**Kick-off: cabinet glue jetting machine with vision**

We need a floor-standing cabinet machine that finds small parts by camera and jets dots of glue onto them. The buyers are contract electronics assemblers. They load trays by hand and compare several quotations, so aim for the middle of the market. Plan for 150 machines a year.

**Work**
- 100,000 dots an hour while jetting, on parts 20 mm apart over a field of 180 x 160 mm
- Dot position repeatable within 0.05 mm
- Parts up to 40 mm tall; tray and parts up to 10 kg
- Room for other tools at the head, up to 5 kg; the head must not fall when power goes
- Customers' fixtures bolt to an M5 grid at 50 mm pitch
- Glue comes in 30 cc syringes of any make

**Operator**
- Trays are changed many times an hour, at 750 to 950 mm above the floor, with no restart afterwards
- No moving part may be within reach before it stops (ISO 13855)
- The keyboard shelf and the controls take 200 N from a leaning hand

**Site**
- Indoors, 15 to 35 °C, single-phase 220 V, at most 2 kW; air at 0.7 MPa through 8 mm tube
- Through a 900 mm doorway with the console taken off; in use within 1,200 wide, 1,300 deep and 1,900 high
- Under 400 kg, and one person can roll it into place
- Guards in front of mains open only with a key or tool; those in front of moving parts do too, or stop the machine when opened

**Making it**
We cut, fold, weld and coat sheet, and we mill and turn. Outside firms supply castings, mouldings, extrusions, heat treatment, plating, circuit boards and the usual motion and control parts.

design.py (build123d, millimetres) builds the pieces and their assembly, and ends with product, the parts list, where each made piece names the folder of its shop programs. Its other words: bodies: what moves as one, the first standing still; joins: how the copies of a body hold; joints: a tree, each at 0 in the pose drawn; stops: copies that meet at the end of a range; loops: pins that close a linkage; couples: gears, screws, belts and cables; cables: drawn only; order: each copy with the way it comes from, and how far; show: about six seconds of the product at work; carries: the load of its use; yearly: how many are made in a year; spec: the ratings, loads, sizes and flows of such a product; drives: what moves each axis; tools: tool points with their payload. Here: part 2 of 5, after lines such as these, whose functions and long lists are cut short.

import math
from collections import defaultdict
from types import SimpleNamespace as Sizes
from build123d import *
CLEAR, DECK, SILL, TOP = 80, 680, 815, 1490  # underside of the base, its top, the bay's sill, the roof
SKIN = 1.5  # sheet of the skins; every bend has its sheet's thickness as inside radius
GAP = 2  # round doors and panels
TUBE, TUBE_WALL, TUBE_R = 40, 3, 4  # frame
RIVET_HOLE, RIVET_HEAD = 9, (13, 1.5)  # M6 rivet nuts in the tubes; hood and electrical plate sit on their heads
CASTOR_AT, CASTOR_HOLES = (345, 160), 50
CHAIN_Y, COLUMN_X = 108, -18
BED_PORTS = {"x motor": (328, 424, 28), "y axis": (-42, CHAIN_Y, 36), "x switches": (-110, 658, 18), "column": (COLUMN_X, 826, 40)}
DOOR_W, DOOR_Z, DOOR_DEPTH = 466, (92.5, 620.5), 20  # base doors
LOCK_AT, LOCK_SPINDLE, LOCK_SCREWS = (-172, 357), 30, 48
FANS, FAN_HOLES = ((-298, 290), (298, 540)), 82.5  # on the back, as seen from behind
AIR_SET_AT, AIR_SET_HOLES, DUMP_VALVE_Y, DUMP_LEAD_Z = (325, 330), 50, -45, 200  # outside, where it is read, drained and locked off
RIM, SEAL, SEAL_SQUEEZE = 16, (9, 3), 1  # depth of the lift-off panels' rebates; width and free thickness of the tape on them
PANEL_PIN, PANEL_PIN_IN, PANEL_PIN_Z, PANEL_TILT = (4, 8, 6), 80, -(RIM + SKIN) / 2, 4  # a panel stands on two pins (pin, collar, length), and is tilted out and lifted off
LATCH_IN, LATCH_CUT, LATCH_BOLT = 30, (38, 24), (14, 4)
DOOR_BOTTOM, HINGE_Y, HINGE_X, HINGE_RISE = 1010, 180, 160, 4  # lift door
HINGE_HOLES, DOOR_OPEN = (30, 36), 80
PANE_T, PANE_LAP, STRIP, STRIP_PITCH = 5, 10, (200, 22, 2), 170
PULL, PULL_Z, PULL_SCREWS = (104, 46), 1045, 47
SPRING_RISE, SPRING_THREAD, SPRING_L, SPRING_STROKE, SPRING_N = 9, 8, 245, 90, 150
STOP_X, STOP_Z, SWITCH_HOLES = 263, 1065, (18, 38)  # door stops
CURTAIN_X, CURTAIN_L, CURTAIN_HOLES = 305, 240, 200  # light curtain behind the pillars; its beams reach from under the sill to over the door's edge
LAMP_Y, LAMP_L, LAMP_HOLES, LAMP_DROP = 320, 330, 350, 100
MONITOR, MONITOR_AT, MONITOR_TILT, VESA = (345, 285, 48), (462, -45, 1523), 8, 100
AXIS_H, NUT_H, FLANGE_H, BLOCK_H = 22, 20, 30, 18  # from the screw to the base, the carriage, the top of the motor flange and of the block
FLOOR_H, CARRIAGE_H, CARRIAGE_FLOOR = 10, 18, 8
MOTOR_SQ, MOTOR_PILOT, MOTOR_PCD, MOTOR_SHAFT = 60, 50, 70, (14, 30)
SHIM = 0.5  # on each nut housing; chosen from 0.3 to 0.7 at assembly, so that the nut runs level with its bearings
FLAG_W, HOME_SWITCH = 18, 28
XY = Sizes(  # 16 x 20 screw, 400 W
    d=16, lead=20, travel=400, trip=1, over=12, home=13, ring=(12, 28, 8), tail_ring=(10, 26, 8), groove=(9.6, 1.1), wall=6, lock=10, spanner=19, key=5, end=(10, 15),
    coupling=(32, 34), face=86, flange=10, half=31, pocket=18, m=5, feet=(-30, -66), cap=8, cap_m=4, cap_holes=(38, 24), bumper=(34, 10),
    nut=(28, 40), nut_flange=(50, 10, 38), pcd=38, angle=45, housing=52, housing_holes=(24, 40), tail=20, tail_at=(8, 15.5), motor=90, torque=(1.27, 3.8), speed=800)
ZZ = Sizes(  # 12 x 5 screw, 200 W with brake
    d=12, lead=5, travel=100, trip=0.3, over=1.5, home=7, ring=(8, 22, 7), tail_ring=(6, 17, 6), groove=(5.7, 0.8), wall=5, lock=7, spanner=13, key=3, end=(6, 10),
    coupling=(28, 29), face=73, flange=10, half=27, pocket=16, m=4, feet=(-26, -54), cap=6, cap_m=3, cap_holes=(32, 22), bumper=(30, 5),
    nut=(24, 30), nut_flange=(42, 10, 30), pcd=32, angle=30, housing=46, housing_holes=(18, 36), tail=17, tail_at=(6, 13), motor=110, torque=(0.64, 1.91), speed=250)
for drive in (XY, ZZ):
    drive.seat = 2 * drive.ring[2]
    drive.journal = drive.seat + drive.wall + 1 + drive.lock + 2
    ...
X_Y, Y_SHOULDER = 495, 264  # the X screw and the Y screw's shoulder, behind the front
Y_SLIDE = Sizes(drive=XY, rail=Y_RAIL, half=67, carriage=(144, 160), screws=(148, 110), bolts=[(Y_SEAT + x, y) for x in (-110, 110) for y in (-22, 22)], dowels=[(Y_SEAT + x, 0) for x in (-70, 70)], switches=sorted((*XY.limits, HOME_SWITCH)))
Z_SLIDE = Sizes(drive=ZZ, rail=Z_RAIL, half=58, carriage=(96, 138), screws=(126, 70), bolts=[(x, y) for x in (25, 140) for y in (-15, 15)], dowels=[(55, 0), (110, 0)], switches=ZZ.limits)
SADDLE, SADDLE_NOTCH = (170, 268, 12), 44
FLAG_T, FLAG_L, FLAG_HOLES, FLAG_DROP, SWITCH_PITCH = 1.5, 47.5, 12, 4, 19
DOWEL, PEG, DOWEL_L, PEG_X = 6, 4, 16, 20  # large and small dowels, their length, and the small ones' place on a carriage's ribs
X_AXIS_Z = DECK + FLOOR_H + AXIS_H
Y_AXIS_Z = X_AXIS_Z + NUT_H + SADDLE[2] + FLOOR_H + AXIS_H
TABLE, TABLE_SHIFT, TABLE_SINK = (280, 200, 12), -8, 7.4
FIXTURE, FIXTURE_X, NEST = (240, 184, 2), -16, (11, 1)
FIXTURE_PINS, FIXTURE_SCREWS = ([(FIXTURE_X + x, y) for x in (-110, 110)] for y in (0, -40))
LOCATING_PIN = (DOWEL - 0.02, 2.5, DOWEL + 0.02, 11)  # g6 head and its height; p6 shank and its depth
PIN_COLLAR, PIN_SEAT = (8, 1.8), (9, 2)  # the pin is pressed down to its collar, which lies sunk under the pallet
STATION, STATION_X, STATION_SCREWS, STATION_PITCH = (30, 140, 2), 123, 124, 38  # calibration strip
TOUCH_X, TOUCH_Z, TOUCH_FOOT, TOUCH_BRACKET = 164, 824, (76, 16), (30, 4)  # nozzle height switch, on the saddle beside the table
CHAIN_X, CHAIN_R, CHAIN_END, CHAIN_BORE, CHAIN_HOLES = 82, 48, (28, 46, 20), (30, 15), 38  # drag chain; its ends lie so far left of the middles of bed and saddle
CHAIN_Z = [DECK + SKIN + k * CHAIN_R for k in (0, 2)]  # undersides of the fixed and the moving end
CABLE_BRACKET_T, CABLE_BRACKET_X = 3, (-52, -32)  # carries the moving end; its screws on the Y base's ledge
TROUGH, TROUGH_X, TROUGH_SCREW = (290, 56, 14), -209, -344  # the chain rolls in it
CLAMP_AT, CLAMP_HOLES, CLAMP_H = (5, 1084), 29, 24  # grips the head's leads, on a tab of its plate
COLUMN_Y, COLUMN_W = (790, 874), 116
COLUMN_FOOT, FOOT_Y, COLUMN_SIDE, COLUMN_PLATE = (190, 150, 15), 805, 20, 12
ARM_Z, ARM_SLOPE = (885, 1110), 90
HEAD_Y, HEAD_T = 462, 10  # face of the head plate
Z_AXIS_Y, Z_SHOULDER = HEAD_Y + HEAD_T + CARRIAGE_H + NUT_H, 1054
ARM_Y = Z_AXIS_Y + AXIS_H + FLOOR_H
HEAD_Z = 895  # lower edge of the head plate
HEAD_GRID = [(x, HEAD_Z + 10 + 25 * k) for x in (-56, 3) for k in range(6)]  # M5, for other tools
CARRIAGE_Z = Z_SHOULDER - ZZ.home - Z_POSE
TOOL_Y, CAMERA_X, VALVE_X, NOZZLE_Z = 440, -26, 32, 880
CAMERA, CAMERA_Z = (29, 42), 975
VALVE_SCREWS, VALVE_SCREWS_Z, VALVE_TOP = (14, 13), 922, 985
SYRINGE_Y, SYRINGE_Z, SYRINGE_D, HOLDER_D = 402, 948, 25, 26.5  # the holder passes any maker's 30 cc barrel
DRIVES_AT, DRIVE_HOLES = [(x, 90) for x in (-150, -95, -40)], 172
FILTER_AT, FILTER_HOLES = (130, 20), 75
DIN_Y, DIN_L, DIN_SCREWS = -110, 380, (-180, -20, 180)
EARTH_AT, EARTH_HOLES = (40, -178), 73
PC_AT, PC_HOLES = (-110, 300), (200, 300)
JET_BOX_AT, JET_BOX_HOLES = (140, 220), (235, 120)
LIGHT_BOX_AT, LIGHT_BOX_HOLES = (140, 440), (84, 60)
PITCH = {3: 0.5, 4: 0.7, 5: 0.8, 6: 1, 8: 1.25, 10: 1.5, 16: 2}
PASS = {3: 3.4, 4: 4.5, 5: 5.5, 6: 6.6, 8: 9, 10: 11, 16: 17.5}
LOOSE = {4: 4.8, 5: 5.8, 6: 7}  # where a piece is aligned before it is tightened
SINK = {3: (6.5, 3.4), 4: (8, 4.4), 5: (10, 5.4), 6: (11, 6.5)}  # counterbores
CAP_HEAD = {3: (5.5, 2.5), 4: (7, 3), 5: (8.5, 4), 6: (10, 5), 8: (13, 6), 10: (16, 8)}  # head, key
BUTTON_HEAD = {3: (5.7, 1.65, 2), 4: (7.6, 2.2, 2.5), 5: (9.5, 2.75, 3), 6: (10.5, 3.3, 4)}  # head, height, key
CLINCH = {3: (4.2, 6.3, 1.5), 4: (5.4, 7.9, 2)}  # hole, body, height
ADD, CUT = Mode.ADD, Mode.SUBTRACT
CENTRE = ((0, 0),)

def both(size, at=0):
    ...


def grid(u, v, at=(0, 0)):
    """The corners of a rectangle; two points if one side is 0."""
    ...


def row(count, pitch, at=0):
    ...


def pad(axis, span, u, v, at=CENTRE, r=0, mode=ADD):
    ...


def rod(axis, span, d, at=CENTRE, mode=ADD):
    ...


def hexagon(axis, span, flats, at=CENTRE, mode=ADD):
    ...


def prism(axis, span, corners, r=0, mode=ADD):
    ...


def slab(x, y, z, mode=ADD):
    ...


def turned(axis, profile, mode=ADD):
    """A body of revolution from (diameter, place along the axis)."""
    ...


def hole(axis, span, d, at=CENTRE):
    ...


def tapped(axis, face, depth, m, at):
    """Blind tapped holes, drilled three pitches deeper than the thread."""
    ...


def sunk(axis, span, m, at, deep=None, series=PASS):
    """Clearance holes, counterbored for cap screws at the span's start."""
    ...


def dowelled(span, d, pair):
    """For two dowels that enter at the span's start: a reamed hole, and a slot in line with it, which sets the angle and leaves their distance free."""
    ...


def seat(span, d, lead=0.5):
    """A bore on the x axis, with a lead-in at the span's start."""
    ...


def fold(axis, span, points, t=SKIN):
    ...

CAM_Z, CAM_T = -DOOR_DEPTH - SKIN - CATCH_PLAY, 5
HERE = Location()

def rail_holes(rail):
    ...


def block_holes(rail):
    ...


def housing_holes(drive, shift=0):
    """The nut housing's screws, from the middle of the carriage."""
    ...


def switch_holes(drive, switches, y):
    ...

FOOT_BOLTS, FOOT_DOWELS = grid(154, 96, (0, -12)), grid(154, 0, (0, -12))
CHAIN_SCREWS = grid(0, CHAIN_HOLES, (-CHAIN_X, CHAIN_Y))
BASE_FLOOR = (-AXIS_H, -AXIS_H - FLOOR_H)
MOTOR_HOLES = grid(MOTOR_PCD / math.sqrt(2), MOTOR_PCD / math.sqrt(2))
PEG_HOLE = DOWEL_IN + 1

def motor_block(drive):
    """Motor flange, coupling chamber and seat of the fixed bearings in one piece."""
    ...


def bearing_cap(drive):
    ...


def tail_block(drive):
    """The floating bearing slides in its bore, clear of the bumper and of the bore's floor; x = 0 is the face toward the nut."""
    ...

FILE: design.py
def nut_housing(drive):
    """It centres itself sideways on its screws' play."""
    length, top = drive.nut[1], NUT_H - SHIM
    pad("X", (0, length), drive.housing, 2 * top, r=2)
    seat((length, 0), drive.nut[0])
    tapped("X", length, -10, drive.m, drive.nut_holes)
    tapped("Z", top, -9, drive.m, grid(*drive.housing_holes, (length / 2, 0)))


def nut_shim(drive):
    pad("Z", (0, SHIM), drive.nut[1], drive.housing, r=2)
    hole("Z", (0, SHIM), PASS[drive.m], grid(*drive.housing_holes))


def spacer_size(drive):
    """Bore, outside and length of the sleeve between the lock nut and the inner rings."""
    return drive.ring[0] + 0.1, drive.ring[0] + 4.5, drive.wall + 1


def bearing_spacer(drive):
    bore, outside, length = spacer_size(drive)
    rod("Z", (0, length), outside)
    hole("Z", (0, length), bore)


def built(feature, *sizes):
    with BuildPart() as piece:
        feature(*sizes)
    return piece.part


def make_xy_motor_block():
    return built(motor_block, XY)


def make_z_motor_block():
    return built(motor_block, ZZ)


def make_xy_bearing_cap():
    return built(bearing_cap, XY)


def make_z_bearing_cap():
    return built(bearing_cap, ZZ)


def make_xy_tail_block():
    return built(tail_block, XY)


def make_z_tail_block():
    return built(tail_block, ZZ)


def make_xy_nut_housing():
    return built(nut_housing, XY)


def make_z_nut_housing():
    return built(nut_housing, ZZ)


def make_xy_nut_shim():
    return built(nut_shim, XY)


def make_z_nut_shim():
    return built(nut_shim, ZZ)


def make_xy_bearing_spacer():
    return built(bearing_spacer, XY)


def make_z_bearing_spacer():
    return built(bearing_spacer, ZZ)


# ---------------------------------------------------------------- Y and Z slides
def flag_y(slide):
    return (slide.carriage[1] + FLAG_T) / 2


def slide_base(slide):
    """A channel for the screw between two rail seats, a shoulder for the master rail, and a ledge for the switches."""
    drive, rail = slide.drive, slide.rail
    top, shoulder = NUT_H - rail.top, rail.y + rail.w / 2
    slab(drive.extent, (-slide.half, flag_y(slide) + 7.25), BASE_FLOOR)
    for s in (-1, 1):
        slab(drive.extent, (s * (drive.half + 3.5), s * slide.half), (-AXIS_H, top))
    slab(drive.extent, (shoulder, slide.half), (top, top + rail.gap - 1.3))
    tapped("Z", top, -(rail.screw - rail.h + rail.sink + 1.5), rail.m, [(drive.middle + x, s * rail.y) for x in rail_holes(rail) for s in (-1, 1)])
    hole("Z", BASE_FLOOR, drive.m, drive.foot_holes + drive.tail_holes)
    hole("Z", BASE_FLOOR, PEG, drive.foot_dowels + drive.tail_dowels)
    hole("Z", BASE_FLOOR, 3, switch_holes(drive, slide.switches, flag_y(slide)))
    sunk("Z", BASE_FLOOR, 6, slide.bolts)
    dowelled(BASE_FLOOR[::-1], DOWEL, slide.dowels)


def make_y_base():
    with BuildPart() as base:
        slide_base(Y_SLIDE)
        hole("Z", BASE_FLOOR, 4, [(x, CHAIN_X) for x in CABLE_BRACKET_X])
    return base.part


def make_z_base():
    return built(slide_base, Z_SLIDE)


def rib_dowels(slide):
    return grid(0, slide.screws[0], (PEG_X, 0))


def carriage(slide):
    """The cover strip passes between its two ribs; z = 0 lies on the blocks."""
    length, width = slide.carriage
    slab(both(length), both(width), (0, CARRIAGE_H))
    slab(both(length), both(width - 24), (CARRIAGE_FLOOR, CARRIAGE_H), CUT)
    sunk("Z", (CARRIAGE_FLOOR, 0), slide.rail.m, block_holes(slide.rail))
    sunk("Z", (CARRIAGE_FLOOR, 0), slide.drive.m, housing_holes(slide.drive))
    tapped("Z", CARRIAGE_H, -10, 5, grid(*slide.screws[::-1]))
    hole("Z", (CARRIAGE_H, 0), PEG, rib_dowels(slide))
    tapped("Y", width / 2, -7, 3, grid(FLAG_HOLES, 0, (0, CARRIAGE_H - FLAG_DROP)))


def make_y_carriage():
    return built(carriage, Y_SLIDE)


def make_z_carriage():
    return built(carriage, Z_SLIDE)


def cover_strip(slide):
    drive = slide.drive
    start, end = -drive.face, drive.extent[1]
    pad("Z", (0, SKIN), end - start, slide.carriage[1] - 28, [((start + end) / 2, 0)], 3)
    hole("Z", (0, SKIN), PASS[3], drive.cover_holes)


def make_y_cover():
    return built(cover_strip, Y_SLIDE)


def make_z_cover():
    return built(cover_strip, Z_SLIDE)


def make_switch_flag():
    edge = FLAG_W / 2
    with BuildPart() as flag:
        prism("Z", (0, FLAG_T), [(-11, 4), (-11, -8), (-edge, -14), (-edge, -FLAG_L), (edge, -FLAG_L), (edge, -14), (11, -8), (11, 4)], 1.5)
        hole("Z", (0, FLAG_T), PASS[3], grid(FLAG_HOLES, 0))
    return flag.part


def make_cable_trough():
    """In the cabinet's x and y; the chain's fixed end shares two of its screws."""
    length, w, h = TROUGH
    front, back = both(w, CHAIN_Y)
    with BuildPart() as trough:
        fold("X", both(length, TROUGH_X), [(back, h), (back, 0), (front, 0), (front, h)])
        hole("Z", (0, SKIN), PASS[4], [(TROUGH_SCREW, CHAIN_Y), *CHAIN_SCREWS])
    return trough.part


def make_cable_bracket():
    """Stands on the Y base's ledge, and holds the chain's moving end beside the motor's plugs; x is the Y frame's."""
    t, high, middle, (first, second) = CABLE_BRACKET_T, CHAIN_Z[1] - Y_AXIS_Z + AXIS_H, CHAIN_Y - Y_SHOULDER, CABLE_BRACKET_X
    with BuildPart() as bracket:
        fold("Y", both(CHAIN_END[0]), [(middle - CHAIN_HOLES / 2 - 6, high), (first - 14, high), (first - 14, t), (second + 8, t)], t)
        hole("Z", (0, t), PASS[4], [(first, 0), (second, 0)])
        hole("Z", (high, high - t), 4, grid(CHAIN_HOLES, 0, (middle, 0)))
    return bracket.part


# ---------------------------------------------------------------- table
TABLE_SCREWS, TABLE_DOWELS = grid(*Y_SLIDE.screws, (0, -TABLE_SHIFT)), [(y, x - TABLE_SHIFT) for x, y in rib_dowels(Y_SLIDE)]


def make_work_plate():
    w, h, t = TABLE
    with BuildPart() as plate:
        pad("Z", (0, t), w, h, r=3)
        sunk("Z", (t, 0), 5, TABLE_SCREWS, TABLE_SINK)
        dowelled((0, t), PEG, TABLE_DOWELS)
        hole("Z", (0, t), 5, [(x, y) for x in row(5, 50, FIXTURE_X) for y in row(4, 50)] + FIXTURE_SCREWS)  # M5 grid for the customer's fixtures
        hole("Z", (0, t), DOWEL, FIXTURE_PINS)
        hole("Z", (t, t - PIN_SEAT[1]), PIN_SEAT[0], FIXTURE_PINS)
        hole("Z", (0, t), 3, grid(0, STATION_SCREWS, (STATION_X, 0)))
        hole("Z", (0, t), 20, [(STATION_X, STATION_PITCH)])  # the purge cup hangs through
    return plate.part


def make_fixture():
    """A pallet that is filled outside; its nests are sunk to suit the job's parts. It goes on a round and a diamond pin, under two thumb screws."""
    (w, h, t), (d, deep) = FIXTURE, NEST
    with BuildPart() as tray:
        pad("Z", (0, t), w, h, [(FIXTURE_X, 0)], 4)
        hole("Z", (t, t - deep), d, [(x, y) for x in row(10, 20, FIXTURE_X) for y in row(9, 20)])
        hole("Z", (0, t), DOWEL, FIXTURE_PINS)
        hole("Z", (0, t), PASS[5], FIXTURE_SCREWS)
    return tray.part


def make_calibration_plate():
    w, h, t = STATION
    with BuildPart() as plate:
        pad("Z", (0, t), w, h, r=3)
        hole("Z", (0, t), 18.5, [(0, STATION_PITCH)])  # purge cup
        hole("Z", (0, t), 20.4)  # dot plate
        hole("Z", (0, t), PASS[3], grid(0, STATION_SCREWS))
    return plate.part


SADDLE_TOP = X_AXIS_Z + NUT_H + SADDLE[2]


def make_touch_bracket():
    """Rises beside the table, in line with the nozzle; x = 0 is the saddle's middle, z = 0 its top."""
    (wide, t), (foot, pitch), high, upright = TOUCH_BRACKET, TOUCH_FOOT, TOUCH_Z - SADDLE_TOP, TABLE[0] / 2 + 4
    with BuildPart() as bracket:
        fold("Y", both(wide), [(foot - 8, t), (upright, t), (upright, high), (TOUCH_X + 12, high)], t)
        hole("Z", (0, t), PASS[4], grid(0, pitch, (foot, 0)))
        hole("Z", (high, high - t), 8.3, [(TOUCH_X, 0)])
    return bracket.part


# ---------------------------------------------------------------- column
# Its plates are drawn about the column's middle plane, in the cabinet's y and z.
SIDE_X = (COLUMN_W - COLUMN_SIDE) / 2
FOOT_TOP = DECK + COLUMN_FOOT[2]
FACE_Z = (FOOT_TOP, ARM_Z[0] - 12)
FACE_SCREWS, ARM_PLATE_SCREWS, SIDE_FOOT_SCREWS = (730, 794, 858), (905, 997, 1090), (812, 838, 864)
SIDE_FOOT_DOWELS, SIDE_ARM_DOWEL = (825, 851), 951
FOOT_PEGS, ARM_PEGS = [[(s * SIDE_X, y - FOOT_Y) for y in SIDE_FOOT_DOWELS] for s in (-1, 1)], grid(2 * SIDE_X, 0, (0, SIDE_ARM_DOWEL))
SLOPE = ((COLUMN_Y[1] - ARM_SLOPE, ARM_Z[1]), (COLUMN_Y[1], ARM_Z[1] - ARM_SLOPE))
COVER_TOP_SCREWS, COVER_BACK_SCREWS, COVER_PORT = (590, 755), (740, 990), 640


def make_column_foot():
    w, h, t = COLUMN_FOOT
    with BuildPart() as foot:
        pad("Z", (0, t), w, h, r=4)
        hole("Z", (0, t), BED_PORTS["column"][2], [(0, BED_PORTS["column"][1] - FOOT_Y)])
        hole("Z", (0, t), PASS[8], FOOT_BOLTS)
        dowelled((0, t), DOWEL, FOOT_DOWELS)
        for pair in FOOT_PEGS:
            dowelled((t, 0), PEG, pair)
        sunk("Z", (0, t), 6, [(s * SIDE_X, y - FOOT_Y) for s in (-1, 1) for y in SIDE_FOOT_SCREWS])
    return foot.part


def make_column_side():
    front, nose, back, span = COLUMN_Y[0] + COLUMN_PLATE, ARM_Y + COLUMN_PLATE, COLUMN_Y[1], both(COLUMN_SIDE)
    with BuildPart() as side:
        prism("X", span, [(front, FOOT_TOP), (back, FOOT_TOP), SLOPE[1], SLOPE[0], (nose, ARM_Z[1]), (nose, ARM_Z[0]), (front, ARM_Z[0])])
        edges = side.edges().filter_by(Axis.X)
        fillet([edges.sort_by_distance((0, *corner))[0] for corner in (*SLOPE, (front, ARM_Z[0]))], 8)
        tapped("Y", front, 16, 6, [(0, z) for z in FACE_SCREWS])
        tapped("Y", nose, 16, 6, [(0, z) for z in ARM_PLATE_SCREWS])
        tapped("Z", FOOT_TOP, 14, 6, [(0, y) for y in SIDE_FOOT_SCREWS])
        hole("Z", (FOOT_TOP, FOOT_TOP + PEG_HOLE), PEG, [(0, y) for y in SIDE_FOOT_DOWELS])
        hole("Y", (nose, nose + PEG_HOLE), PEG, [(0, SIDE_ARM_DOWEL)])
        tapped("Z", ARM_Z[1], -9, 4, [(0, y) for y in COVER_TOP_SCREWS])
        tapped("Y", back, -9, 4, [(0, z) for z in COVER_BACK_SCREWS])
    return side.part


def make_column_face():
    with BuildPart() as face:
        slab(both(COLUMN_W), FACE_Z, (-COLUMN_PLATE, 0))
        sunk("Z", (0, -COLUMN_PLATE), 6, [(s * SIDE_X, z) for s in (-1, 1) for z in FACE_SCREWS])
    return face.part


def on_arm(points):
    """Points of the Z frame on the arm plate."""
    return [(y, Z_SHOULDER - x) for x, y in points]


def make_arm_plate():
    span = (0, -COLUMN_PLATE)
    with BuildPart() as plate:
        slab(both(COLUMN_W), ARM_Z, span)
        sunk("Z", span, 6, [(s * SIDE_X, z) for s in (-1, 1) for z in ARM_PLATE_SCREWS])
        hole("Z", span, 6, on_arm(Z_SLIDE.bolts))
        hole("Z", span, DOWEL, on_arm(Z_SLIDE.dowels))
        hole("Z", span, PEG, ARM_PEGS)
    return plate.part


COVER_TOP_HOLES = [(s * SIDE_X, y) for s in (-1, 1) for y in COVER_TOP_SCREWS]
COVER_BACK_HOLES = [(s * SIDE_X, z) for s in (-1, 1) for z in COVER_BACK_SCREWS]


def make_column_cover():
    top, back, shift = ARM_Z[1] + SKIN, COLUMN_Y[1] + SKIN, SKIN * math.tan(math.radians(22.5))
    with BuildPart() as cover:
        fold("X", both(COLUMN_W), [(ARM_Y + 2, top), (SLOPE[0][0] + shift, top), (back, SLOPE[1][1] + shift), (back, FOOT_TOP + 2)])
        hole("Z", (top, top - SKIN), PASS[4], COVER_TOP_HOLES)
        hole("Z", (top, top - SKIN), 50, [(0, COVER_PORT)])
        hole("Y", (back, back - SKIN), LOOSE[4], COVER_BACK_HOLES)
    return cover.part


# ---------------------------------------------------------------- head
# Drawn as seen from the front, in the cabinet's x and z; z = 0 is the head plate's face.
BRACKET_W, BRACKET_T, SHELF = 42, HEAD_Y - TOOL_Y - CAMERA[0] / 2, (40, 6)
BRACKET_SCREWS = grid(31, 0, (CAMERA_X, HEAD_Z + 20)) + grid(31, 0, (CAMERA_X, HEAD_Z + 132))
CAMERA_SCREWS = grid(20, 24, (CAMERA_X, CAMERA_Z + CAMERA[1] / 2))
VALVE_HOLES = grid(*VALVE_SCREWS, (VALVE_X, VALVE_SCREWS_Z))
HEAD_TOP = CARRIAGE_Z + Z_SLIDE.carriage[0] / 2
HEAD_SCREWS, HEAD_DOWELS = grid(*Z_SLIDE.screws, (COLUMN_X, CARRIAGE_Z)), [(COLUMN_X + y, CARRIAGE_Z - x) for x, y in rib_dowels(Z_SLIDE)]
CLAMP_SCREWS = grid(CLAMP_HOLES, 0, CLAMP_AT)


def make_head_plate():
    (left, right), low, span = both(Z_SLIDE.carriage[1], COLUMN_X), CARRIAGE_Z - Z_SLIDE.carriage[0] / 2, (0, -HEAD_T)
    (a, b), top = both(CLAMP_HOLES + 17, CLAMP_AT[0]), CLAMP_AT[1] + 8
    tab = [(b, HEAD_TOP), (b, top), (a, top), (a, HEAD_TOP)]
    with BuildPart() as plate:
        prism("Z", span, [(left + 20, HEAD_Z), (right, HEAD_Z), (right, HEAD_TOP), *tab, (left, HEAD_TOP), (left, low + 2), (left + 20, low - 18)], 6.5)
        sunk("Z", span, 5, HEAD_SCREWS)
        dowelled(span[::-1], PEG, HEAD_DOWELS)
        hole("Z", span, 5, HEAD_GRID)
        hole("Z", span, 4, BRACKET_SCREWS + CLAMP_SCREWS)
        hole("Z", span, 3, VALVE_HOLES)
    return plate.part


LIGHT_SCREWS = grid(28, 0, (CAMERA_X, HEAD_Y - TOOL_Y))


def make_camera_bracket():
    """A bar for the camera, with a shelf at its foot for the ring light."""
    x, shelf = both(BRACKET_W, CAMERA_X), (HEAD_Z, HEAD_Z + SHELF[1])
    with BuildPart() as bracket:
        slab(x, (HEAD_Z, HEAD_TOP - 4), (0, BRACKET_T))
        slab(x, shelf, (0, SHELF[0]))
        hole("Z", (0, BRACKET_T), PASS[4], BRACKET_SCREWS)
        sunk("Z", (0, BRACKET_T), 3, CAMERA_SCREWS)
        hole("Y", shelf, 20, [(CAMERA_X, HEAD_Y - TOOL_Y)])
        hole("Y", shelf, PASS[3], LIGHT_SCREWS)
    return bracket.part


HOLDER_SCREWS, SENSOR_Y, SENSOR_DROP = grid(30, 0, (0, TOOL_Y - SYRINGE_Y - 14)), -20, 14


def make_syringe_holder():
    """Lies on the valve and steadies the syringe; its tab carries the level sensor."""
    with BuildPart() as holder:
        fold("X", both(38), [(SENSOR_Y, -SENSOR_DROP - 9), (SENSOR_Y, 2), (29, 2)], 2)
        hole("Z", (0, 2), HOLDER_D, [(0, 0), (0, TOOL_Y - SYRINGE_Y)])  # syringe; notch round the valve's spring housing
        hole("Z", (0, 2), PASS[3], HOLDER_SCREWS)
        hole("Y", (SENSOR_Y, SENSOR_Y + 2), 8.2, [(0, -SENSOR_DROP)])
    return holder.part


# ---------------------------------------------------------------- bought: fasteners
def cap_screw(m, length):
    head, key = CAP_HEAD[m]
    tip = 0.6 * PITCH[m]
    with BuildPart() as screw:
        turned("Z", [(0, m), (head - 0.2 * m, m), (head, 0.9 * m), (head, 0), (m, 0), (m, tip - length), (m - 2 * tip, -length), (0, -length)])
        hexagon("Z", (m, 0.45 * m), key, mode=CUT)
    return screw.part


def button_screw(m, length):
    head, high, key = BUTTON_HEAD[m]
    tip = 0.6 * PITCH[m]
    with BuildPart() as screw:
        turned("Z", [(0, high), (0.5 * head, high), (0.85 * head, 0.55 * high), (head, 0.15 * high), (head, 0), (m, 0), (m, tip - length), (m - 2 * tip, -length), (0, -length)])
        hexagon("Z", (high, 0.35 * high), key, mode=CUT)
    return screw.part


def nut(m, flats, high):
    with BuildPart() as ring:
        hexagon("Z", (0, high), flats)
        hole("Z", (0, high), m)
    return ring.part


def sleeve(bore, outside, span, axis="Z"):
    with BuildPart() as ring:
        rod(axis, span, outside)
        hole(axis, span, bore)
    return ring.part


def clinch_nut(m):
    shank, body, high = CLINCH[m]
    return built(turned, "Z", [(m, high), (body, high), (body, 0), (shank, 0), (shank, -0.9), (m, -0.9)])


def make_rivet_nut():
    """As set in a tube's wall, whose outer face is z = 0."""
    (head, high), wall = RIVET_HEAD, -TUBE_WALL
    return built(turned, "Z", [(7.2, high), (head, high), (head, 0), (8.9, 0), (8.9, wall), (12, wall), (12, wall - 1.7), (8.9, wall - 1.7), (8.9, -11.2), (6, -11.2), (6, wall - 1.7), (7.2, wall - 1.7)])


TAG_H = 10


def make_earth_tag():
    with BuildPart() as tag:
        pad("Z", (0, 1), 18, 12, r=2)
        pad("Z", (1, TAG_H), 6.3, 0.8)  # blade for a 6.3 receptacle
    return tag.part


def dowel(d, length):
    tip = d / 10
    return built(turned, "Z", [(0, 0), (d - 2 * tip, 0), (d, tip), (d, length - tip), (d - 2 * tip, length), (0, length)])


def locating_pin(diamond):
    """z = 0 is the work plate's top; the diamond pin touches its hole across y only."""
    (head, high, shank, deep), collar, seated = LOCATING_PIN, PIN_COLLAR[0], -PIN_SEAT[1]
    neck = seated + PIN_COLLAR[1]
    with BuildPart() as pin:
        turned("Z", [(0, -deep), (shank - 1, -deep), (shank, 0.5 - deep), (shank, seated), (collar, seated), (collar, neck), (head, neck), (head, high - 0.8), (head - 1, high), (0, high)])
        for s in (-1, 1) * diamond:
            prism("Z", (neck, high), [(s * 0.3, -3.5), (s * 4, -3.5), (s * 4, 3.5), (s * 0.3, 3.5), (s * 2.3, 0)], mode=CUT)
    return pin.part


THUMB_SCREW = (20, 4, 10)


def make_thumb_screw():
    head, high, length = THUMB_SCREW
    return built(turned, "Z", [(0, high), (head - 1, high), (head, high - 0.5), (head, 0.5), (head - 1, 0), (5, 0), (5, 0.5 - length), (4, -length), (0, -length)])


def make_panel_pin():
    """Clinched into a panel's rim, whose outer face is z = 0; its collar fills the gap."""
    (d, collar, length), shank = PANEL_PIN, CLINCH[3][0]
    return built(turned, "Z", [(0, -SKIN), (shank, -SKIN), (shank, 0), (collar, 0), (collar, GAP), (d, GAP), (d, GAP + length - 3), (d - 2, GAP + length), (0, GAP + length)])


def make_e_clip():
    with BuildPart() as clip:
        rod("Z", (0, 0.7), 9)
        hole("Z", (0, 0.7), 4)
        slab((0, 5), both(3.4), (0, 0.7), CUT)
    return clip.part


def grommet(d, bore, t):
    """For a hole d in sheet t thick, whose outer face is z = 0."""
    return built(turned, "Z", [(bore, 2), (d + 5, 2), (d + 5, 0), (d, 0), (d, -t), (d + 3, -t), (d + 3, -t - 2), (bore, -t - 2)])


def cable_sleeve(d, length):
    """Lines a hole d in thick plate, and hangs by its flange."""
    return built(turned, "Z", [(d - 3, 1.5), (d + 6, 1.5), (d + 6, 0), (d - 0.4, 0), (d - 0.4, -length), (d - 3, -length)])


def make_cable_clamp():
    with BuildPart() as clamp:
        pad("Z", (0, CLAMP_H), 12, CLAMP_HOLES + 11, r=2)
        hole("X", both(12), 17, [(0, CLAMP_H / 2)])
        hole("Z", (0, CLAMP_H), PASS[4], grid(0, CLAMP_HOLES))
    return clamp.part


def make_drag_chain_end():
    """The leads are tied to the comb in its bore."""
    length, w, h = CHAIN_END
    with BuildPart() as link_:
        pad("X", both(length), w, h, [(0, h / 2)], 1)
        pad("X", both(length), *CHAIN_BORE, [(0, h / 2)], 1, CUT)
        pad("Z", ((h - CHAIN_BORE[1]) / 2, h / 2 - 3.5), 12, 3, [(0, y) for y in row(4, 7)])
        hole("Z", (0, h), PASS[4], grid(0, CHAIN_HOLES))
    return link_.part


# ---------------------------------------------------------------- bought: guides and drives
def rail_section(rail, length, play=0, mode=ADD):
    w, n, h = rail.w / 2 + play, rail.waist / 2 + play, rail.h
    side = [(w, -play), (w, 0.45 * h), (n, 0.58 * h), (n, 0.68 * h), (w, 0.8 * h), (w, h + play)]
    prism("X", both(length), side + [(-y, z) for y, z in side[::-1]], mode=mode)


def guide_rail(rail):
    holes = [(x, 0) for x in rail_holes(rail)]
    with BuildPart() as bar:
        rail_section(rail, rail.length)
        hole("Z", (0, rail.h), rail.hole, holes)
        hole("Z", (rail.h, rail.h - rail.sink), rail.head, holes)
    return bar.part


def guide_block(rail):
    with BuildPart() as block:
        slab(both(rail.steel), both(rail.wide), (rail.gap, rail.top))
        slab(both(rail.long), both(rail.wide - 1), (rail.gap, rail.top - 1))  # end caps with their seals
        rail_section(rail, rail.long, 0.1, CUT)
        hole("Z", (rail.top, rail.top - rail.deep), rail.m, grid(*rail.holes))
    return block.part


def lock_thread(drive):
    return -drive.journal, -drive.seat - drive.wall + 1


def ball_screw(drive):
    d, end, (j, _, _), (k, _, b), (groove, wide) = drive.d, drive.length, drive.ring, drive.tail_ring, drive.groove
    tip = -drive.journal - drive.end[1]
    with BuildPart() as screw:
        turned("X", [
            (0, tip), (drive.end[0] - 1, tip), (drive.end[0], tip + 0.5), (drive.end[0], -drive.journal), (j, -drive.journal), (j, 0), (d - 1, 0), (d, 0.5), (d, end - 0.5), (d - 1, end),
            (k, end), (k, end + b), (groove, end + b), (groove, end + b + wide), (k, end + b + wide), (k, end + b + 2.5), (k - 1, end + b + 3), (0, end + b + 3)])
        hexagon("X", (end + b + 3, end + b + 2 - drive.key), drive.key, mode=CUT)  # a key holds the screw here while its lock nut is tightened
    return screw.part


def ball_nut(drive):
    (body, length), (rim, t, flats) = drive.nut, drive.nut_flange
    with BuildPart() as nut_:
        rod("X", (length, length + t), rim)
        pad("X", (length, length + t), rim, flats, mode=Mode.INTERSECT)
        turned("X", [(0, 0), (body - 1.6, 0), (body, 0.8), (body, length), (0, length)])
        hole("X", (0, length + t), drive.d + 0.4)
        sunk("X", (length + t, length), drive.m, drive.nut_holes)  # the heads lie under the face that meets the bumper
    return nut_.part


def race(ring):
    return round(ring[0] + 0.32 * (ring[1] - ring[0]), 1)


def inner_ring(ring):
    return sleeve(ring[0], race(ring), (0, ring[2]), "X")


def outer_ring(ring):
    _, d, b = ring
    shield = race(ring) + 0.2
    return built(turned, "X", [(shield, 0.3), (d - 4, 0.3), (d - 4, 0), (d, 0), (d, b), (d - 4, b), (d - 4, b - 0.3), (shield, b - 0.3)])


def lock_nut(drive):
    """A long socket reaches it through the motor's bore."""
    with BuildPart() as ring:
        hexagon("X", (-drive.lock, 0), drive.spanner)
        hole("X", (-drive.lock, 0), drive.ring[0])
    return ring.part


def circlip(drive):
    groove, wide = drive.groove
    with BuildPart() as clip:
        rod("X", (0, wide - 0.1), groove + 3.6)
        hole("X", (0, wide), groove)
        slab((0, wide), both(1), (0, groove), CUT)
    return clip.part


def bumper(drive):
    return sleeve(drive.d + 2, drive.bumper[0], (0, drive.bumper[1]), "X")


def coupling(drive):
    """Two slit clamp hubs with a disc pack between them; x = 0 is the screw's end."""
    d, length = drive.coupling
    step = MOTOR_SHAFT[1] - drive.face + drive.journal + 2 + 1
    with BuildPart() as hub:
        turned("X", [(drive.end[0], 0), (d, 0), (d, -11), (d - 6, -11), (d - 6, -13), (d, -13), (d, 13 - length), (d - 6, 13 - length), (d - 6, 11 - length), (d, 11 - length), (d, -length),
                     (MOTOR_SHAFT[0], -length), (MOTOR_SHAFT[0], step), (drive.end[0], step)])
        for span in ((0, -10), (10 - length, -length)):
            slab(span, (0, d), both(1), CUT)
            hole("Z", (5, d), 6, [(sum(span) / 2, d / 2 - 5)])  # pocket of the clamp screw
    return hub.part


ENCODER_L, MOTOR_FLANGE = 18, 7


def motor_section(span):
    a, b = MOTOR_SQ / 2, MOTOR_SQ / 2 - 17
    prism("X", span, [(a, -b), (a, b), (b, a), (-b, a), (-a, b), (-a, -b), (-b, -a), (b, -a)], 3)


def servo_case(drive):
    with BuildPart() as case:
        pad("X", (-MOTOR_FLANGE, 0), MOTOR_SQ, MOTOR_SQ, r=4)
        motor_section((ENCODER_L - drive.motor, -MOTOR_FLANGE))
        rod("X", (0, 3), MOTOR_PILOT)
        hole("X", (-MOTOR_FLANGE, 0), PASS[4], MOTOR_HOLES)
        turned("X", [(0, 3), (14.1, 3), (14.1, -10), (30.2, -10), (30.2, -50.2), (0, -50.2)], CUT)
        pad("Y", (MOTOR_SQ / 2, MOTOR_SQ / 2 + 10), 20, 18, [(ENCODER_L + 16 - drive.motor, 0)], 2)  # power plug
    return case.part


def make_servo_rotor():
    return built(turned, "X", [(0, MOTOR_SHAFT[1]), (13, MOTOR_SHAFT[1]), (14, MOTOR_SHAFT[1] - 0.5), (14, -10.1), (30, -10.1), (30, -50.1), (0, -50.1)])


def make_servo_encoder():
    with BuildPart() as cap:
        motor_section((-ENCODER_L, 0))
        pad("Y", (MOTOR_SQ / 2, MOTOR_SQ / 2 + 10), 14, 18, [(-ENCODER_L / 2, 0)], 2)  # encoder plug
    return cap.part


def make_slot_switch():
    with BuildPart() as switch:
        pad("Z", (0, 4), SWITCH_PITCH + 6.5, 13, r=2)
        pad("Z", (4, 14), 6.5, 13)
        pad("Z", (7, 14), 6.5, 5, mode=CUT)
        hole("Z", (0, 4), PASS[3], grid(SWITCH_PITCH, 0))
    return switch.part


# ---------------------------------------------------------------- bought: head and table
VALVE_H, FEED_Y, SOLENOID_X = VALVE_TOP - NOZZLE_Z, SYRINGE_Y - TOOL_Y, 30
VALVE_BACK, FEED_TOP = HEAD_Y - TOOL_Y, SYRINGE_Z - NOZZLE_Z
NOZZLE_D, SEAT, PISTON_D, PISTON_Z, STRIKER_LIFT = 0.3, 5, 20, (80, 88), 1
BLEED_SCREW = (-17, VALVE_SCREWS_Z - NOZZLE_Z)
VALVE_TAPS = [(x, y + FEED_Y) for x, y in HOLDER_SCREWS]

def make_jet_valve():
    """The origin is the nozzle's tip."""
    screws = grid(*VALVE_SCREWS, (0, VALVE_SCREWS_Z - NOZZLE_Z))
    with BuildPart() as valve:
        turned("Z", [(0, 0), (2, 0), (6, 4), (12, 4), (12, 9), (0, 9)])  # nozzle and its sleeve
        pad("Z", (9, 18), 26, 26, r=3)  # heater block
        pad("Y", (-14, VALVE_BACK), 44, 46, [(0, 41)], 4)  # fluid chamber
        pad("Z", (62, VALVE_H), 44, VALVE_BACK + 20, [(0, VALVE_BACK / 2 - 10)], 2)  # air cylinder
        rod("Z", (VALVE_H, 122), 24)  # spring housing
        rod("Z", (122, 134), 11)
        rod("Z", (134, 148), 16)  # stroke knob
        pad("Z", (56, FEED_TOP), 16, 36, [(0, FEED_Y + 10)], 3)  # feed block, Luer port
        hole("Z", (FEED_TOP, FEED_TOP - 8), 7, [(0, FEED_Y)])
        hole("Y", (-14, VALVE_BACK), PASS[3], screws)
        hole("Y", (-14, -11), SINK[3][0], screws)
        rod("Y", (-15.5, -14), 5, [BLEED_SCREW])
        pad("Y", (-15.5, -14.7), 0.8, 5, [BLEED_SCREW], mode=CUT)
        hole("Z", (VALVE_H, VALVE_H - 7), 3, VALVE_TAPS)
        turned("Z", [(0, 0), (NOZZLE_D, 0), (NOZZLE_D, 1), (1.5, 2), (1.5, SEAT), (5, SEAT), (5, 62), (3.05, 62), (3.05, PISTON_Z[0] - 2), (PISTON_D + 0.1, PISTON_Z[0] - 2),
                     (PISTON_D + 0.1, PISTON_Z[1] + STRIKER_LIFT), (0, PISTON_Z[1] + STRIKER_LIFT)], CUT)  # nozzle, seat, chamber, striker's guide, cylinder
        hole("Y", (FEED_Y - 1.5, 0), 3, [(0, FEED_TOP - 8.5)])  # glue from the syringe
    return valve.part


def make_valve_striker():
    """Air lifts it by its piston; when the solenoid vents, the valve's spring throws it onto the seat."""
    low, high = PISTON_Z
    return built(turned, "Z", [(0, SEAT), (3, SEAT), (3, low), (PISTON_D, low), (PISTON_D, high), (0, high)])


def make_valve_solenoid():
    with BuildPart() as solenoid:
        pad("Z", (42, 100), 16, 34, [(SOLENOID_X, 0)], 2)
        rod("Z", (30, 42), 9, [(SOLENOID_X, -7)])  # silencer
        hole("Z", (100, 94), 5, [(SOLENOID_X, -8)])
        rod("Z", (100, 108), 9, [(SOLENOID_X, 9)])  # plug of coil, heater and sensor
    return solenoid.part


def make_air_fitting():
    with BuildPart() as fitting:
        turned("Z", [(2, -4), (5, -4), (5, 0), (10, 0), (10, 15), (12, 15), (12, 17), (6, 17), (6, 5), (2, 5)])
        hexagon("Z", (0, 4), 10)
    return fitting.part


SYRINGE_L = 82


def make_syringe():
    return built(turned, "Z", [(2, -7), (7, -7), (7, 0), (10, 0), (10, 3), (SYRINGE_D, 10), (SYRINGE_D, SYRINGE_L), (22.5, SYRINGE_L), (22.5, 11), (2, 3)])


def make_syringe_cap():
    with BuildPart() as cap:
        pad("Z", (0, 9), 42, 29, r=12)
        rod("Z", (9, 19), 9)
        rod("Z", (-6, 0), 22.5)
        hole("Z", (-6, 19), 4)
    return cap.part


def make_level_sensor():
    return built(turned, "Z", [(0, -6), (8, -6), (8, 0), (12, 0), (12, 14), (6, 17), (0, 17)])


CAMERA_TAPS = [(x - CAMERA_X, z - CAMERA_Z) for x, z in CAMERA_SCREWS]
C_MOUNT = 25.4


def make_camera():
    with BuildPart() as camera:
        pad("Z", (0, CAMERA[1]), CAMERA[0], CAMERA[0], r=1.5)
        pad("Z", (CAMERA[1], CAMERA[1] + 14), 13, 11, [(0, -3)], 2)  # GigE plug
        hole("Z", (0, 5), C_MOUNT)
        hole("Y", (CAMERA[0] / 2, CAMERA[0] / 2 - 5), 3, CAMERA_TAPS)
    return camera.part


def make_lens():
    return built(turned, "Z", [(0, 4), (C_MOUNT, 4), (C_MOUNT, 0), (28, 0), (28, -10), (25, -10), (25, -16), (28, -16), (28, -26), (25, -26), (25, -34), (27, -34), (27, -50), (22, -50), (22, -47), (0, -47)])


def make_ring_light():
    with BuildPart() as light:
        turned("Z", [(18, 0), (36, 0), (36, -9), (32, -9), (18, -5)])
        hole("Z", (0, -5), 3, grid(28, 0))
    return light.part


TOUCH_L = 20


def make_touch_switch():
    return built(turned, "Z", [(0, -TOUCH_L), (8, -TOUCH_L), (8, 0), (12, 0), (12, 2), (6, 2), (6, 8), (0, 8)])


def make_purge_cup():
    return built(turned, "Z", [(0, -12), (18, -12), (18, 0), (21, 0), (21, 5), (15, 5), (15, -10), (0, -10)])


# ---------------------------------------------------------------- bought: cabinet fittings
def make_levelling_foot():
    with BuildPart() as foot:
        turned("Z", [(0, 9), (80, 9), (80, 17), (72, 21), (30, 33), (20, 35), (20, 40), (16, 40), (16, 130), (0, 130)])
        hexagon("Z", (40, 54), 21)
    return foot.part


def make_foot_pad():
    return built(turned, "Z", [(0, 0), (76, 0), (80, 2), (80, 9), (0, 9)])


CASTOR_TRAIL, CASTOR_DROP, CASTOR_WHEEL = 25, 46, 62


def make_castor_fork():
    with BuildPart() as fork:
        pad("Z", (-3, 0), CASTOR_HOLES + 16, CASTOR_HOLES + 16, r=6)
        hole("Z", (-3, 0), PASS[6], grid(CASTOR_HOLES, CASTOR_HOLES))
        rod("Z", (-11, -3), 50)
        prism("Y", both(35), [(-20, -11), (22, -11), (CASTOR_TRAIL + 12, -CASTOR_DROP - 9), (CASTOR_TRAIL - 10, -CASTOR_DROP - 9)], 4)
        slab((-30, 50), both(29), (-14, -70), CUT)
        rod("Y", both(39), 10, [(CASTOR_TRAIL, -CASTOR_DROP)])
    return fork.part


def make_castor_wheel():
    with BuildPart() as wheel:
        rod("Y", both(28.6), CASTOR_WHEEL)
        fillet(wheel.edges().filter_by(GeomType.CIRCLE), 5)
        hole("Y", both(29), 10.1)
    return wheel.part


def make_lock_case():
    with BuildPart() as case:
        pad("Z", (0, 7), 30, 112, r=14)
        fillet(case.faces().sort_by(Axis.Z)[-1].edges(), 2)
        pad("Z", (CAM_Z + 0.1, 0), 21.5, 81.5, r=3)
        hole("Z", (CAM_Z, 7), 12.1, [(0, LOCK_SPINDLE)])
        hole("Z", (0, 5.5), 4, grid(0, 2 * LOCK_SCREWS))
    return case.part


def make_lock_handle():
    with BuildPart() as handle:
        pad("Z", (7.1, 14), 18, 88, [(0, -33)], 8)
        fillet(handle.faces().sort_by(Axis.Z)[-1].edges(), 2)
        rod("Z", (14, 15), 12, [(0, -66)])  # key cylinder
        pad("Z", (15, 13), 1.5, 7, [(0, -66)], mode=CUT)
        rod("Z", (CAM_Z, 7.1), 12)
        pad("Z", (CAM_Z - CAM_T + 0.2, CAM_Z), 8, 8)
        hole("Z", (CAM_Z - CAM_T, CAM_Z + 9), 5)
    return handle.part


LATCH_FACE, LATCH_KEY = (44, 30), (10.5, 0)


def make_panel_latch():
    """Tilted in bolt first, it snaps into the panel; the bolt, toward +x, bears in a notch of the opening's flange. It opens only with its key, so that the panel is a fixed guard."""
    w, h, back = LATCH_CUT[0] / 2 - 0.2, LATCH_CUT[1] - 0.4, -RIM - LATCH_BOLT[1]
    with BuildPart() as latch:
        pad("Z", (0, 2.5), *LATCH_FACE, r=3)
        prism("Y", both(h), [(w, 0), (-w, 0), (-w, -SKIN), (6 - w, back), (w, back)])
        slab((0, LATCH_IN + GAP + 7), both(LATCH_BOLT[0]), (-RIM, back))
        for s in (-1, 1):
            prism("X", (-14, -6), [(s * h / 2, -SKIN), (s * (h / 2 + 0.6), -SKIN), (s * h / 2, -5)])  # barbs
        pad("Z", (2.5, -9), 16, 20, [(-6, 0)], 2, CUT)  # finger pocket
        rod("Z", (2.5, 3), 11, [LATCH_KEY])  # key cylinder
        pad("Z", (3, 0), 1.5, 6, [LATCH_KEY], mode=CUT)
    return latch.part


def make_door_pull():
    with BuildPart() as pull:
        pad("Z", (0, 6), *PULL, r=4)
        chamfer(pull.faces().sort_by(Axis.Z)[-1].edges(), 1.5)
        pad("Z", (-18, 0), 83.5, 35.5, r=3)
        prism("X", both(78), [(12, 6), (12, 3), (16, 1), (16, -16), (-6, -16), (-17, 6)], mode=CUT)
        hole("Z", (0, 5), 3, grid(2 * PULL_SCREWS, 0))
    return pull.part


LEAF = (-HINGE_RISE, 2.5 - HINGE_RISE)


def make_hinge_fixed_leaf():
    with BuildPart() as leaf:
        slab(both(50), (0, 27), LEAF)
        rod("X", both(50), 2 * HINGE_RISE)
        slab(both(24.2), both(9), both(9), CUT)
        rod("X", both(50), 4)
        hole("Z", LEAF, PASS[4], grid(HINGE_HOLES[0], 0, (0, HINGE_HOLES[1] / 2)))
    return leaf.part


def make_hinge_moving_leaf():
    with BuildPart() as leaf:
        slab(both(50), (-27, -4.5), LEAF)
        slab(both(24), (-4.5, 0), LEAF)
        rod("X", both(24), 2 * HINGE_RISE)
        hole("X", both(24), 4.1)
        hole("Z", LEAF, PASS[4], grid(HINGE_HOLES[0], 0, (0, -HINGE_HOLES[1] / 2)))
    return leaf.part


def make_ball_stud():
    with BuildPart() as stud:
        Sphere(4)
        rod("Z", (-6, 0), 4.5)
        hexagon("Z", (-SPRING_RISE, -6), 9)
        rod("Z", (-SPRING_RISE - SPRING_THREAD, -SPRING_RISE), 6)
    return stud.part


def ball_socket(way):
    rod("Z", (-3.5, 6), 13)
    rod("X", (0, 16 * way), 7)
    Sphere(4.05, mode=CUT)
    hole("Z", (-4, 0), 6)


def make_spring_tube():
    with BuildPart() as tube_:
        ball_socket(1)
        turned("X", [(0, 16), (15, 16), (15, 136), (6.1, 136), (6.1, 130), (12, 130), (12, 20), (0, 20)])
    return tube_.part


def make_spring_rod():
    piston = 130 - SPRING_L
    with BuildPart() as rod_:
        ball_socket(-1)
        turned("X", [(0, -16), (6, -16), (6, piston), (11.9, piston), (11.9, piston - 5), (0, piston - 5)])
    return rod_.part


def make_door_buffer():
    return built(turned, "Z", [(0, -6), (4, -6), (4, 0), (15, 0), (15, DOOR_DEPTH - 2), (12, DOOR_DEPTH), (0, DOOR_DEPTH)])


def make_door_switch():
    with BuildPart() as switch:
        pad("Z", (0, 12), 14, 32, r=2)
        hole("Z", (0, 12), PASS[3], grid(0, SWITCH_HOLES[1] - SWITCH_HOLES[0]))
    return switch.part


def make_door_magnet():
    return built(pad, "Z", (0, 4), 14, 32, CENTRE, 2)


def make_light_curtain():
    with BuildPart() as bar:
        pad("Y", both(CURTAIN_L), 16, 18, [(0, 9)], 2)
        hole("Z", (0, 18), PASS[3], grid(0, CURTAIN_HOLES))
    return bar.part


def make_work_light():
    with BuildPart() as lamp:
        pad("Z", (0, 2), LAMP_HOLES + 14, 16, r=3)
        pad("X", both(LAMP_L), 30, 16, [(0, 8)], 5)
        hole("Z", (0, 2), PASS[4], grid(LAMP_HOLES, 0))
    return lamp.part


def make_lamp_hanger():
    with BuildPart() as spacer:
        hexagon("Z", (0, LAMP_DROP), 8)
        rod("Z", (0.5 - PANE_T, 0), 4)
        hole("Z", (LAMP_DROP, LAMP_DROP - 10), 4)
    return spacer.part


# ---------------------------------------------------------------- bought: console
def make_stop_button():
    with BuildPart() as body:
        turned("Z", [(0, -42), (21, -42), (21, -16), (22, -16), (22, 0), (29, 0), (29, 5), (27, 6), (18, 6), (18, -5), (0, -5)])
        pad("Z", (-49, -42), 0.8, 2.8, grid(9, 9))  # tabs of the two contacts
    return body.part


def make_stop_head():
    with BuildPart() as head:
        turned("Z", [(0, 0), (17.9, 0), (17.9, 12), (31, 12), (31, 26), (0, 26)])
        fillet(head.faces().sort_by(Axis.Z)[-1].edges(), 7)
    return head.part


def make_push_button():
    with BuildPart() as body:
        turned("Z", [(0, -32), (15, -32), (15, -20), (19, -20), (19, 0), (22, 0), (21, 2), (15, 2), (15, 1), (14, 1), (14, 2.5), (0, 2.5)])
        pad("Z", (-39, -32), 0.8, 2.8, grid(9, 6))  # tabs of the two contacts
    return body.part


def make_pressure_switch():
    with BuildPart() as gauge:
        pad("Z", (0, 3), 34.5, 34.5, r=2)
        pad("Z", (3, 2.5), 26, 16, [(0, 4)], mode=CUT)  # display
        pad("Z", (3, 3.6), 6, 4, [(x, -10) for x in row(3, 9)], 1)  # keys
        pad("Z", (-30, 0), 30.6, 30.6)
        for s in (-1, 1):
            prism("X", both(10), [(s * 15.3, -SKIN), (s * 15.9, -SKIN), (s * 15.3, -6)])  # barbs
    return gauge.part


def make_wrist_socket():
    return built(turned, "Z", [(0, -14), (8, -14), (8, 0), (13, 0), (13, 7), (4, 7), (4, -8), (0, -8)])


def make_isolator_body():
    with BuildPart() as body:
        pad("Z", (-8, 0), 58, 58, r=3)
        pad("Z", (-62, -8), 46, 52, r=8)
        pad("Z", (0, 24), 6, 6)
        hole("Z", (0, -8), 4, grid(48, 48))
    return body.part


def make_isolator_plate():
    with BuildPart() as plate:
        pad("Z", (0, 7), 64, 64, r=4)
        hole("Z", (0, 7), 12)
        hole("Z", (0, 7), PASS[4], grid(48, 48))
        hole("Z", (4, 7), 8, grid(48, 48))
    return plate.part


def make_isolator_knob():
    with BuildPart() as knob:
        turned("Z", [(0, 0), (57, 0), (56, 8), (50, 11), (0, 11)])
        pad("Z", (11, 28), 13, 54, r=6)
        fillet(knob.faces().sort_by(Axis.Z)[-1].edges(), 3)
        pad("Z", (0, 17), 5.92, 5.92, mode=CUT)
    return knob.part


def make_monitor():
    w, h, t = MONITOR
    with BuildPart() as screen:
        with BuildSketch():
            RectangleRounded(190, 170, 12)
        with BuildSketch(Plane.XY.offset(t - 20)):
            RectangleRounded(w - 40, h - 40, 12)
        loft()
        pad("Z", (t - 20, t), w, h, r=7)
        pad("Z", (t, t - 3), w - 26, h - 28, [(0, 1)], mode=CUT)
        pad("Y", (-h / 2 - 1.5, -h / 2), 8, 6, [(w / 2 - 30 - 14 * k, t - 8) for k in range(4)], 1)  # keys
        hole("Z", (0, 9), 4, grid(VESA, VESA))
    return screen.part


def make_keyboard():
    with BuildPart() as board:
        pad("Z", (0, 13), 300, 125, r=6)
        keys = [(x, y) for x in row(15, 19) for y in row(6, 19) if y > -40 or abs(x + 19) > 45]
        pad("Z", (13, 18), 16, 16, keys)
        pad("Z", (13, 18), 92, 16, [(-19, -47.5)])
    return board.part


def make_mouse():
    with BuildPart() as mouse:
        for z, w, length, y in ((0, 58, 104, 0), (8, 63, 111, 0), (18, 60, 104, -1), (28, 48, 80, -6), (35, 28, 46, -10), (37, 10, 16, -11)):
            with BuildSketch(Plane.XY.offset(z)):
                with Locations((0, y)):
                    Ellipse(w / 2, length / 2)
        loft()
        rod("X", both(7), 20, [(26, 23)])  # wheel
    return mouse.part


# ---------------------------------------------------------------- bought: electrics and air
def make_servo_drive():
    with BuildPart() as drive:
        pad("Z", (0, 2), 42, DRIVE_HOLES + 12, r=3)
        pad("Z", (2, 135), 42, 156)
        pad("Y", both(156), 10, 4, [(-16, z) for z in row(9, 11, 60)], mode=CUT)  # heat sink
        pad("Z", (135, 145), 12, 44, [(-10, -45), (-10, 5)])  # supply and motor plugs
        pad("Z", (135, 143), 12, 30, [(10, -50), (10, 0)])  # encoder and control plugs
        pad("Z", (135, 143), 12, 14, [(-10, 40), (10, 40)])  # plugs of the control supply, and of quick stop and safe torque off
        pad("Z", (135, 134), 30, 12, [(0, 62)], mode=CUT)  # display
        hole("Z", (0, 2), PASS[4], grid(0, DRIVE_HOLES))
    return drive.part


def make_mains_filter():
    with BuildPart() as can:
        pad("Z", (0, 1.5), FILTER_HOLES + 12, 30, r=4)
        pad("Z", (0, 32), 60, 52, r=4)
        pad("Y", (-34, -26), 20, 16, grid(30, 0, (0, 16)), 2)  # finger-proof terminals: load and line
        hole("Z", (0, 1.5), PASS[4], grid(FILTER_HOLES, 0))
    return can.part


def make_din_rail():
    """Top-hat rail EN 60715, 35 x 7.5."""
    side = [(13.5, 0), (13.5, 6.5), (17.5, 6.5), (17.5, 7.5), (12.5, 7.5), (12.5, 1)]
    with BuildPart() as rail:
        prism("X", both(DIN_L), side + [(-y, z) for y, z in side[::-1]])
        hole("Z", (0, 1), PASS[4], [(x, 0) for x in DIN_SCREWS])
    return rail.part


WIRE_BACK = 27


def din_unit(w, h, deep, ways):
    """A unit that clips round the rail's edges, with a row of terminals at its top and bottom."""
    with BuildPart() as unit:
        pad("Z", (4.5, deep - 18), w, h)
        pad("Z", (deep - 18, deep), w, h / 2)
        pad("Z", (4.5, 6.5), w, 32, mode=CUT)
        pad("Z", (6.5, 7.5), w, 35, mode=CUT)
        hole("Z", (deep - 18, deep - 21), 4.5, [(x, y) for x in row(ways, w / ways) for y in both(h - 14)])  # clamp screws
        for s in (-1, 1):
            hole("Y", (s * h / 2, s * (h / 2 - 6)), 5, [(x, deep - WIRE_BACK) for x in row(ways, w / ways)])
    return unit.part


DIN_UNITS = {"Safety relay": (-177, 22.5, 100, 112, 4), "Guard relay": (-146.5, 35, 100, 112, 6), "Contactor": (-105, 45, 78, 92, 4), "Power supply": (-48, 48, 124, 118, 5),
             "Terminal row": (50, 104, 56, 50, 16), "Breaker": (145, 36, 84, 74, 2)}  # place, width, height, depth, terminals


EARTH_WAYS = row(7, 9)


def make_earth_bar():
    with BuildPart() as bar:
        pad("Z", (0, 8), EARTH_HOLES + 11, 10)
        hole("Z", (0, 8), PASS[4], grid(EARTH_HOLES, 0))
        hole("Y", both(10), 4.5, [(x, 4) for x in EARTH_WAYS])
    return bar.part


def cased_unit(size, holes):
    """A case on a foot plate; its panel faces -y."""
    w, deep, h = size
    pad("Z", (0, 2), holes[0] + 12, deep)
    pad("Y", both(deep), w, h, [(0, h / 2)], 1.5)
    hole("Z", (0, 2), PASS[4], grid(*holes))


PC_SIZE, JET_BOX_SIZE, LIGHT_BOX_SIZE = (176, 380, 330), (213, 165, 103), (62, 100, 110)
PC_PORTS = {name: (x, 290 - 30 * (k % 3)) for k, (name, x) in enumerate(zip(("card", "mains", "camera", "monitor", "keyboard", "mouse", "z", "y", "x"), row(9, 18)))}  # sockets on the backs
JET_PORTS = {name: (x, 60) for name, x in zip(("air", "valve air", "syringe air", "solenoid", "trigger", "mains"), row(6, 30))}
LIGHT_PORTS, PORT_L = {"supply": (-14, 70), "ring": (14, 70)}, 8


def make_pc():
    front = -PC_SIZE[1] / 2
    with BuildPart() as pc:
        cased_unit(PC_SIZE, PC_HOLES)
        pad("Y", (front, front + 3), 120, 5, [(0, z) for z in row(12, 11, 100)], mode=CUT)  # air inlet
        pad("Y", (front, front + 2), 146, 42, [(0, 280)], mode=CUT)  # drive bay
        rod("Y", (front - 2, front), 16, [(50, 215)])
        pad("Y", (-front, 3 - front), 16, 12, PC_PORTS.values(), mode=CUT)
    return pc.part


def make_jet_controller():
    front = -JET_BOX_SIZE[1] / 2
    with BuildPart() as box:
        cased_unit(JET_BOX_SIZE, JET_BOX_HOLES)
        pad("Y", (front, front + 1.5), 95, 55, [(-42, 56)], mode=CUT)  # display
        rod("Y", (front - 18, front), 24, [(40, 56), (80, 56)])  # regulators for valve and syringe
        rod("Y", (-front, PORT_L - front), 14, JET_PORTS.values())
    return box.part


def make_light_controller():
    front = -LIGHT_BOX_SIZE[1] / 2
    with BuildPart() as box:
        cased_unit(LIGHT_BOX_SIZE, LIGHT_BOX_HOLES)
        rod("Y", (front - 12, front), 15, [(0, 70)])
        rod("Y", (-front, PORT_L - front), 10, LIGHT_PORTS.values())
    return box.part


def make_air_set():
    """Shut-off, filter regulator with gauge, and dump valve; x = 0 lies on the skin, z = 0 at its screws."""
    with BuildPart() as unit:
        slab((0, 3), both(AIR_SET_HOLES + 14), (-50, 8))
        slab((3, 43), both(120), (-52, -18))
        rod("Z", (-18, 22), 28, [(24, 0)])  # regulator
        rod("Z", (-112, -52), 34, [(24, 0)])  # bowl
        rod("X", (43, 60), 40, [(0, -35)])  # gauge
        rod("Z", (-18, -8), 26, [(24, 45)])  # shut-off
        pad("Z", (-90, -52), 26, 24, [(24, DUMP_VALVE_Y)], 2)  # dump valve's coil
        rod("Y", (60, 72), 14, [(24, -35)])  # push-in fitting for the shop's air
        rod("Z", (-18, -8), 14, [(24, DUMP_VALVE_Y)])  # outlet
        hole("X", (0, 3), PASS[4], grid(AIR_SET_HOLES, 0))
    return unit.part


def make_fan():
    with BuildPart() as fan:
        pad("Z", (-25, 0), 92, 92, r=5)
        hole("Z", (-25, 0), 88)
        hole("Z", (-25, 0), 4, grid(FAN_HOLES, FAN_HOLES))
        rod("Z", (-25, -3), 36)
        pad("Z", (-25, -22), 90, 4)
        pad("Z", (-25, -22), 4, 90)
        with BuildSketch(Plane.XY.offset(-18)):
            with PolarLocations(29, 7):
                Rectangle(26, 12, rotation=20)
        extrude(amount=10)
    return fan.part


def make_fan_filter():
    with BuildPart() as grille:
        pad("Z", (0, 9), 96, 96, r=5)
        pad("Z", (0, 9), 70, 5, [(0, y) for y in row(9, 8)], mode=CUT)
        hole("Z", (0, 9), PASS[4], grid(FAN_HOLES, FAN_HOLES))
    return grille.part


def bulkhead(thread, flats, bore):
    with BuildPart() as gland:
        hexagon("Z", (0, 6), flats)
        turned("Z", [(0, -12), (thread, -12), (thread, 6), (flats - 2, 6), (flats - 2, 18), (bore + 4, 22), (0, 22)])
        hole("Z", (-12, 22), bore)
    return gland.part


# ---------------------------------------------------------------- where each copy stands, in the order of assembly
# Screws on the three axes, the head and the lock cams go in with medium threadlocker; the ball screws' lock nuts have set screws of their own.
# Each axis's second rail and nut housing are tightened last, after the carriage has been run from end to end on the master rail.
# Dowels are m6 in H7 holes and set in retaining compound in the piece that keeps them; the join is named press
AT, BODIES, JOINS, ORDER, TAGS = defaultdict(list), defaultdict(list), [], [], {}
PX, NX, PY, NY, UP, DOWN = (1, 0, 0), (-1, 0, 0), (0, 1, 0), (0, -1, 0), (0, 0, 1), (0, 0, -1)


def way_of(frame, way):
    return [round(v, 6) + 0.0 for v in (frame * Pos(way)).position - frame.position]


def point_of(frame, point):
    return [round(v, 4) + 0.0 for v in (frame * Pos(point)).position]


def facing(point, way, x_dir=None):
    return Plane(point, x_dir, way).location if x_dir else Plane(point, z_dir=way).location


def level(points, z):
    return [(x, y, z) for x, y in points]


def put(piece, places, way, frame=HERE, body="frame", travel=60, then=(), **joins):
    """One step: copies of a piece come from one way. then: further moves out of the cabinet. joins: weld=[copies] and so on, for each of them."""
    names = []
    for place in places:
        AT[piece].append(frame * (place if isinstance(place, Location) else Pos(place)))
        names.append(f"{piece}-{len(AT[piece])}")
    BODIES[body] += names
    JOINS.extend([name, other, kind] for name in names for kind, others in joins.items() for other in others)
    if then:
        return {"put": names, "path": [way_of(frame, Vector(way) * travel), *then]}
    return {"put": names, "from": way_of(frame, way), "travel": travel}


def drive_in(piece, points, way, frame=HERE, body="frame", travel=45, **more):
    """Screws, nuts and pins, whose axis is the way they come from."""
    return put(piece, [facing(p, way) for p in points], way, frame, body, travel, **more)


def unit(*steps):
    return {**steps[0], "put": [name for step in steps for name in step["put"]]}
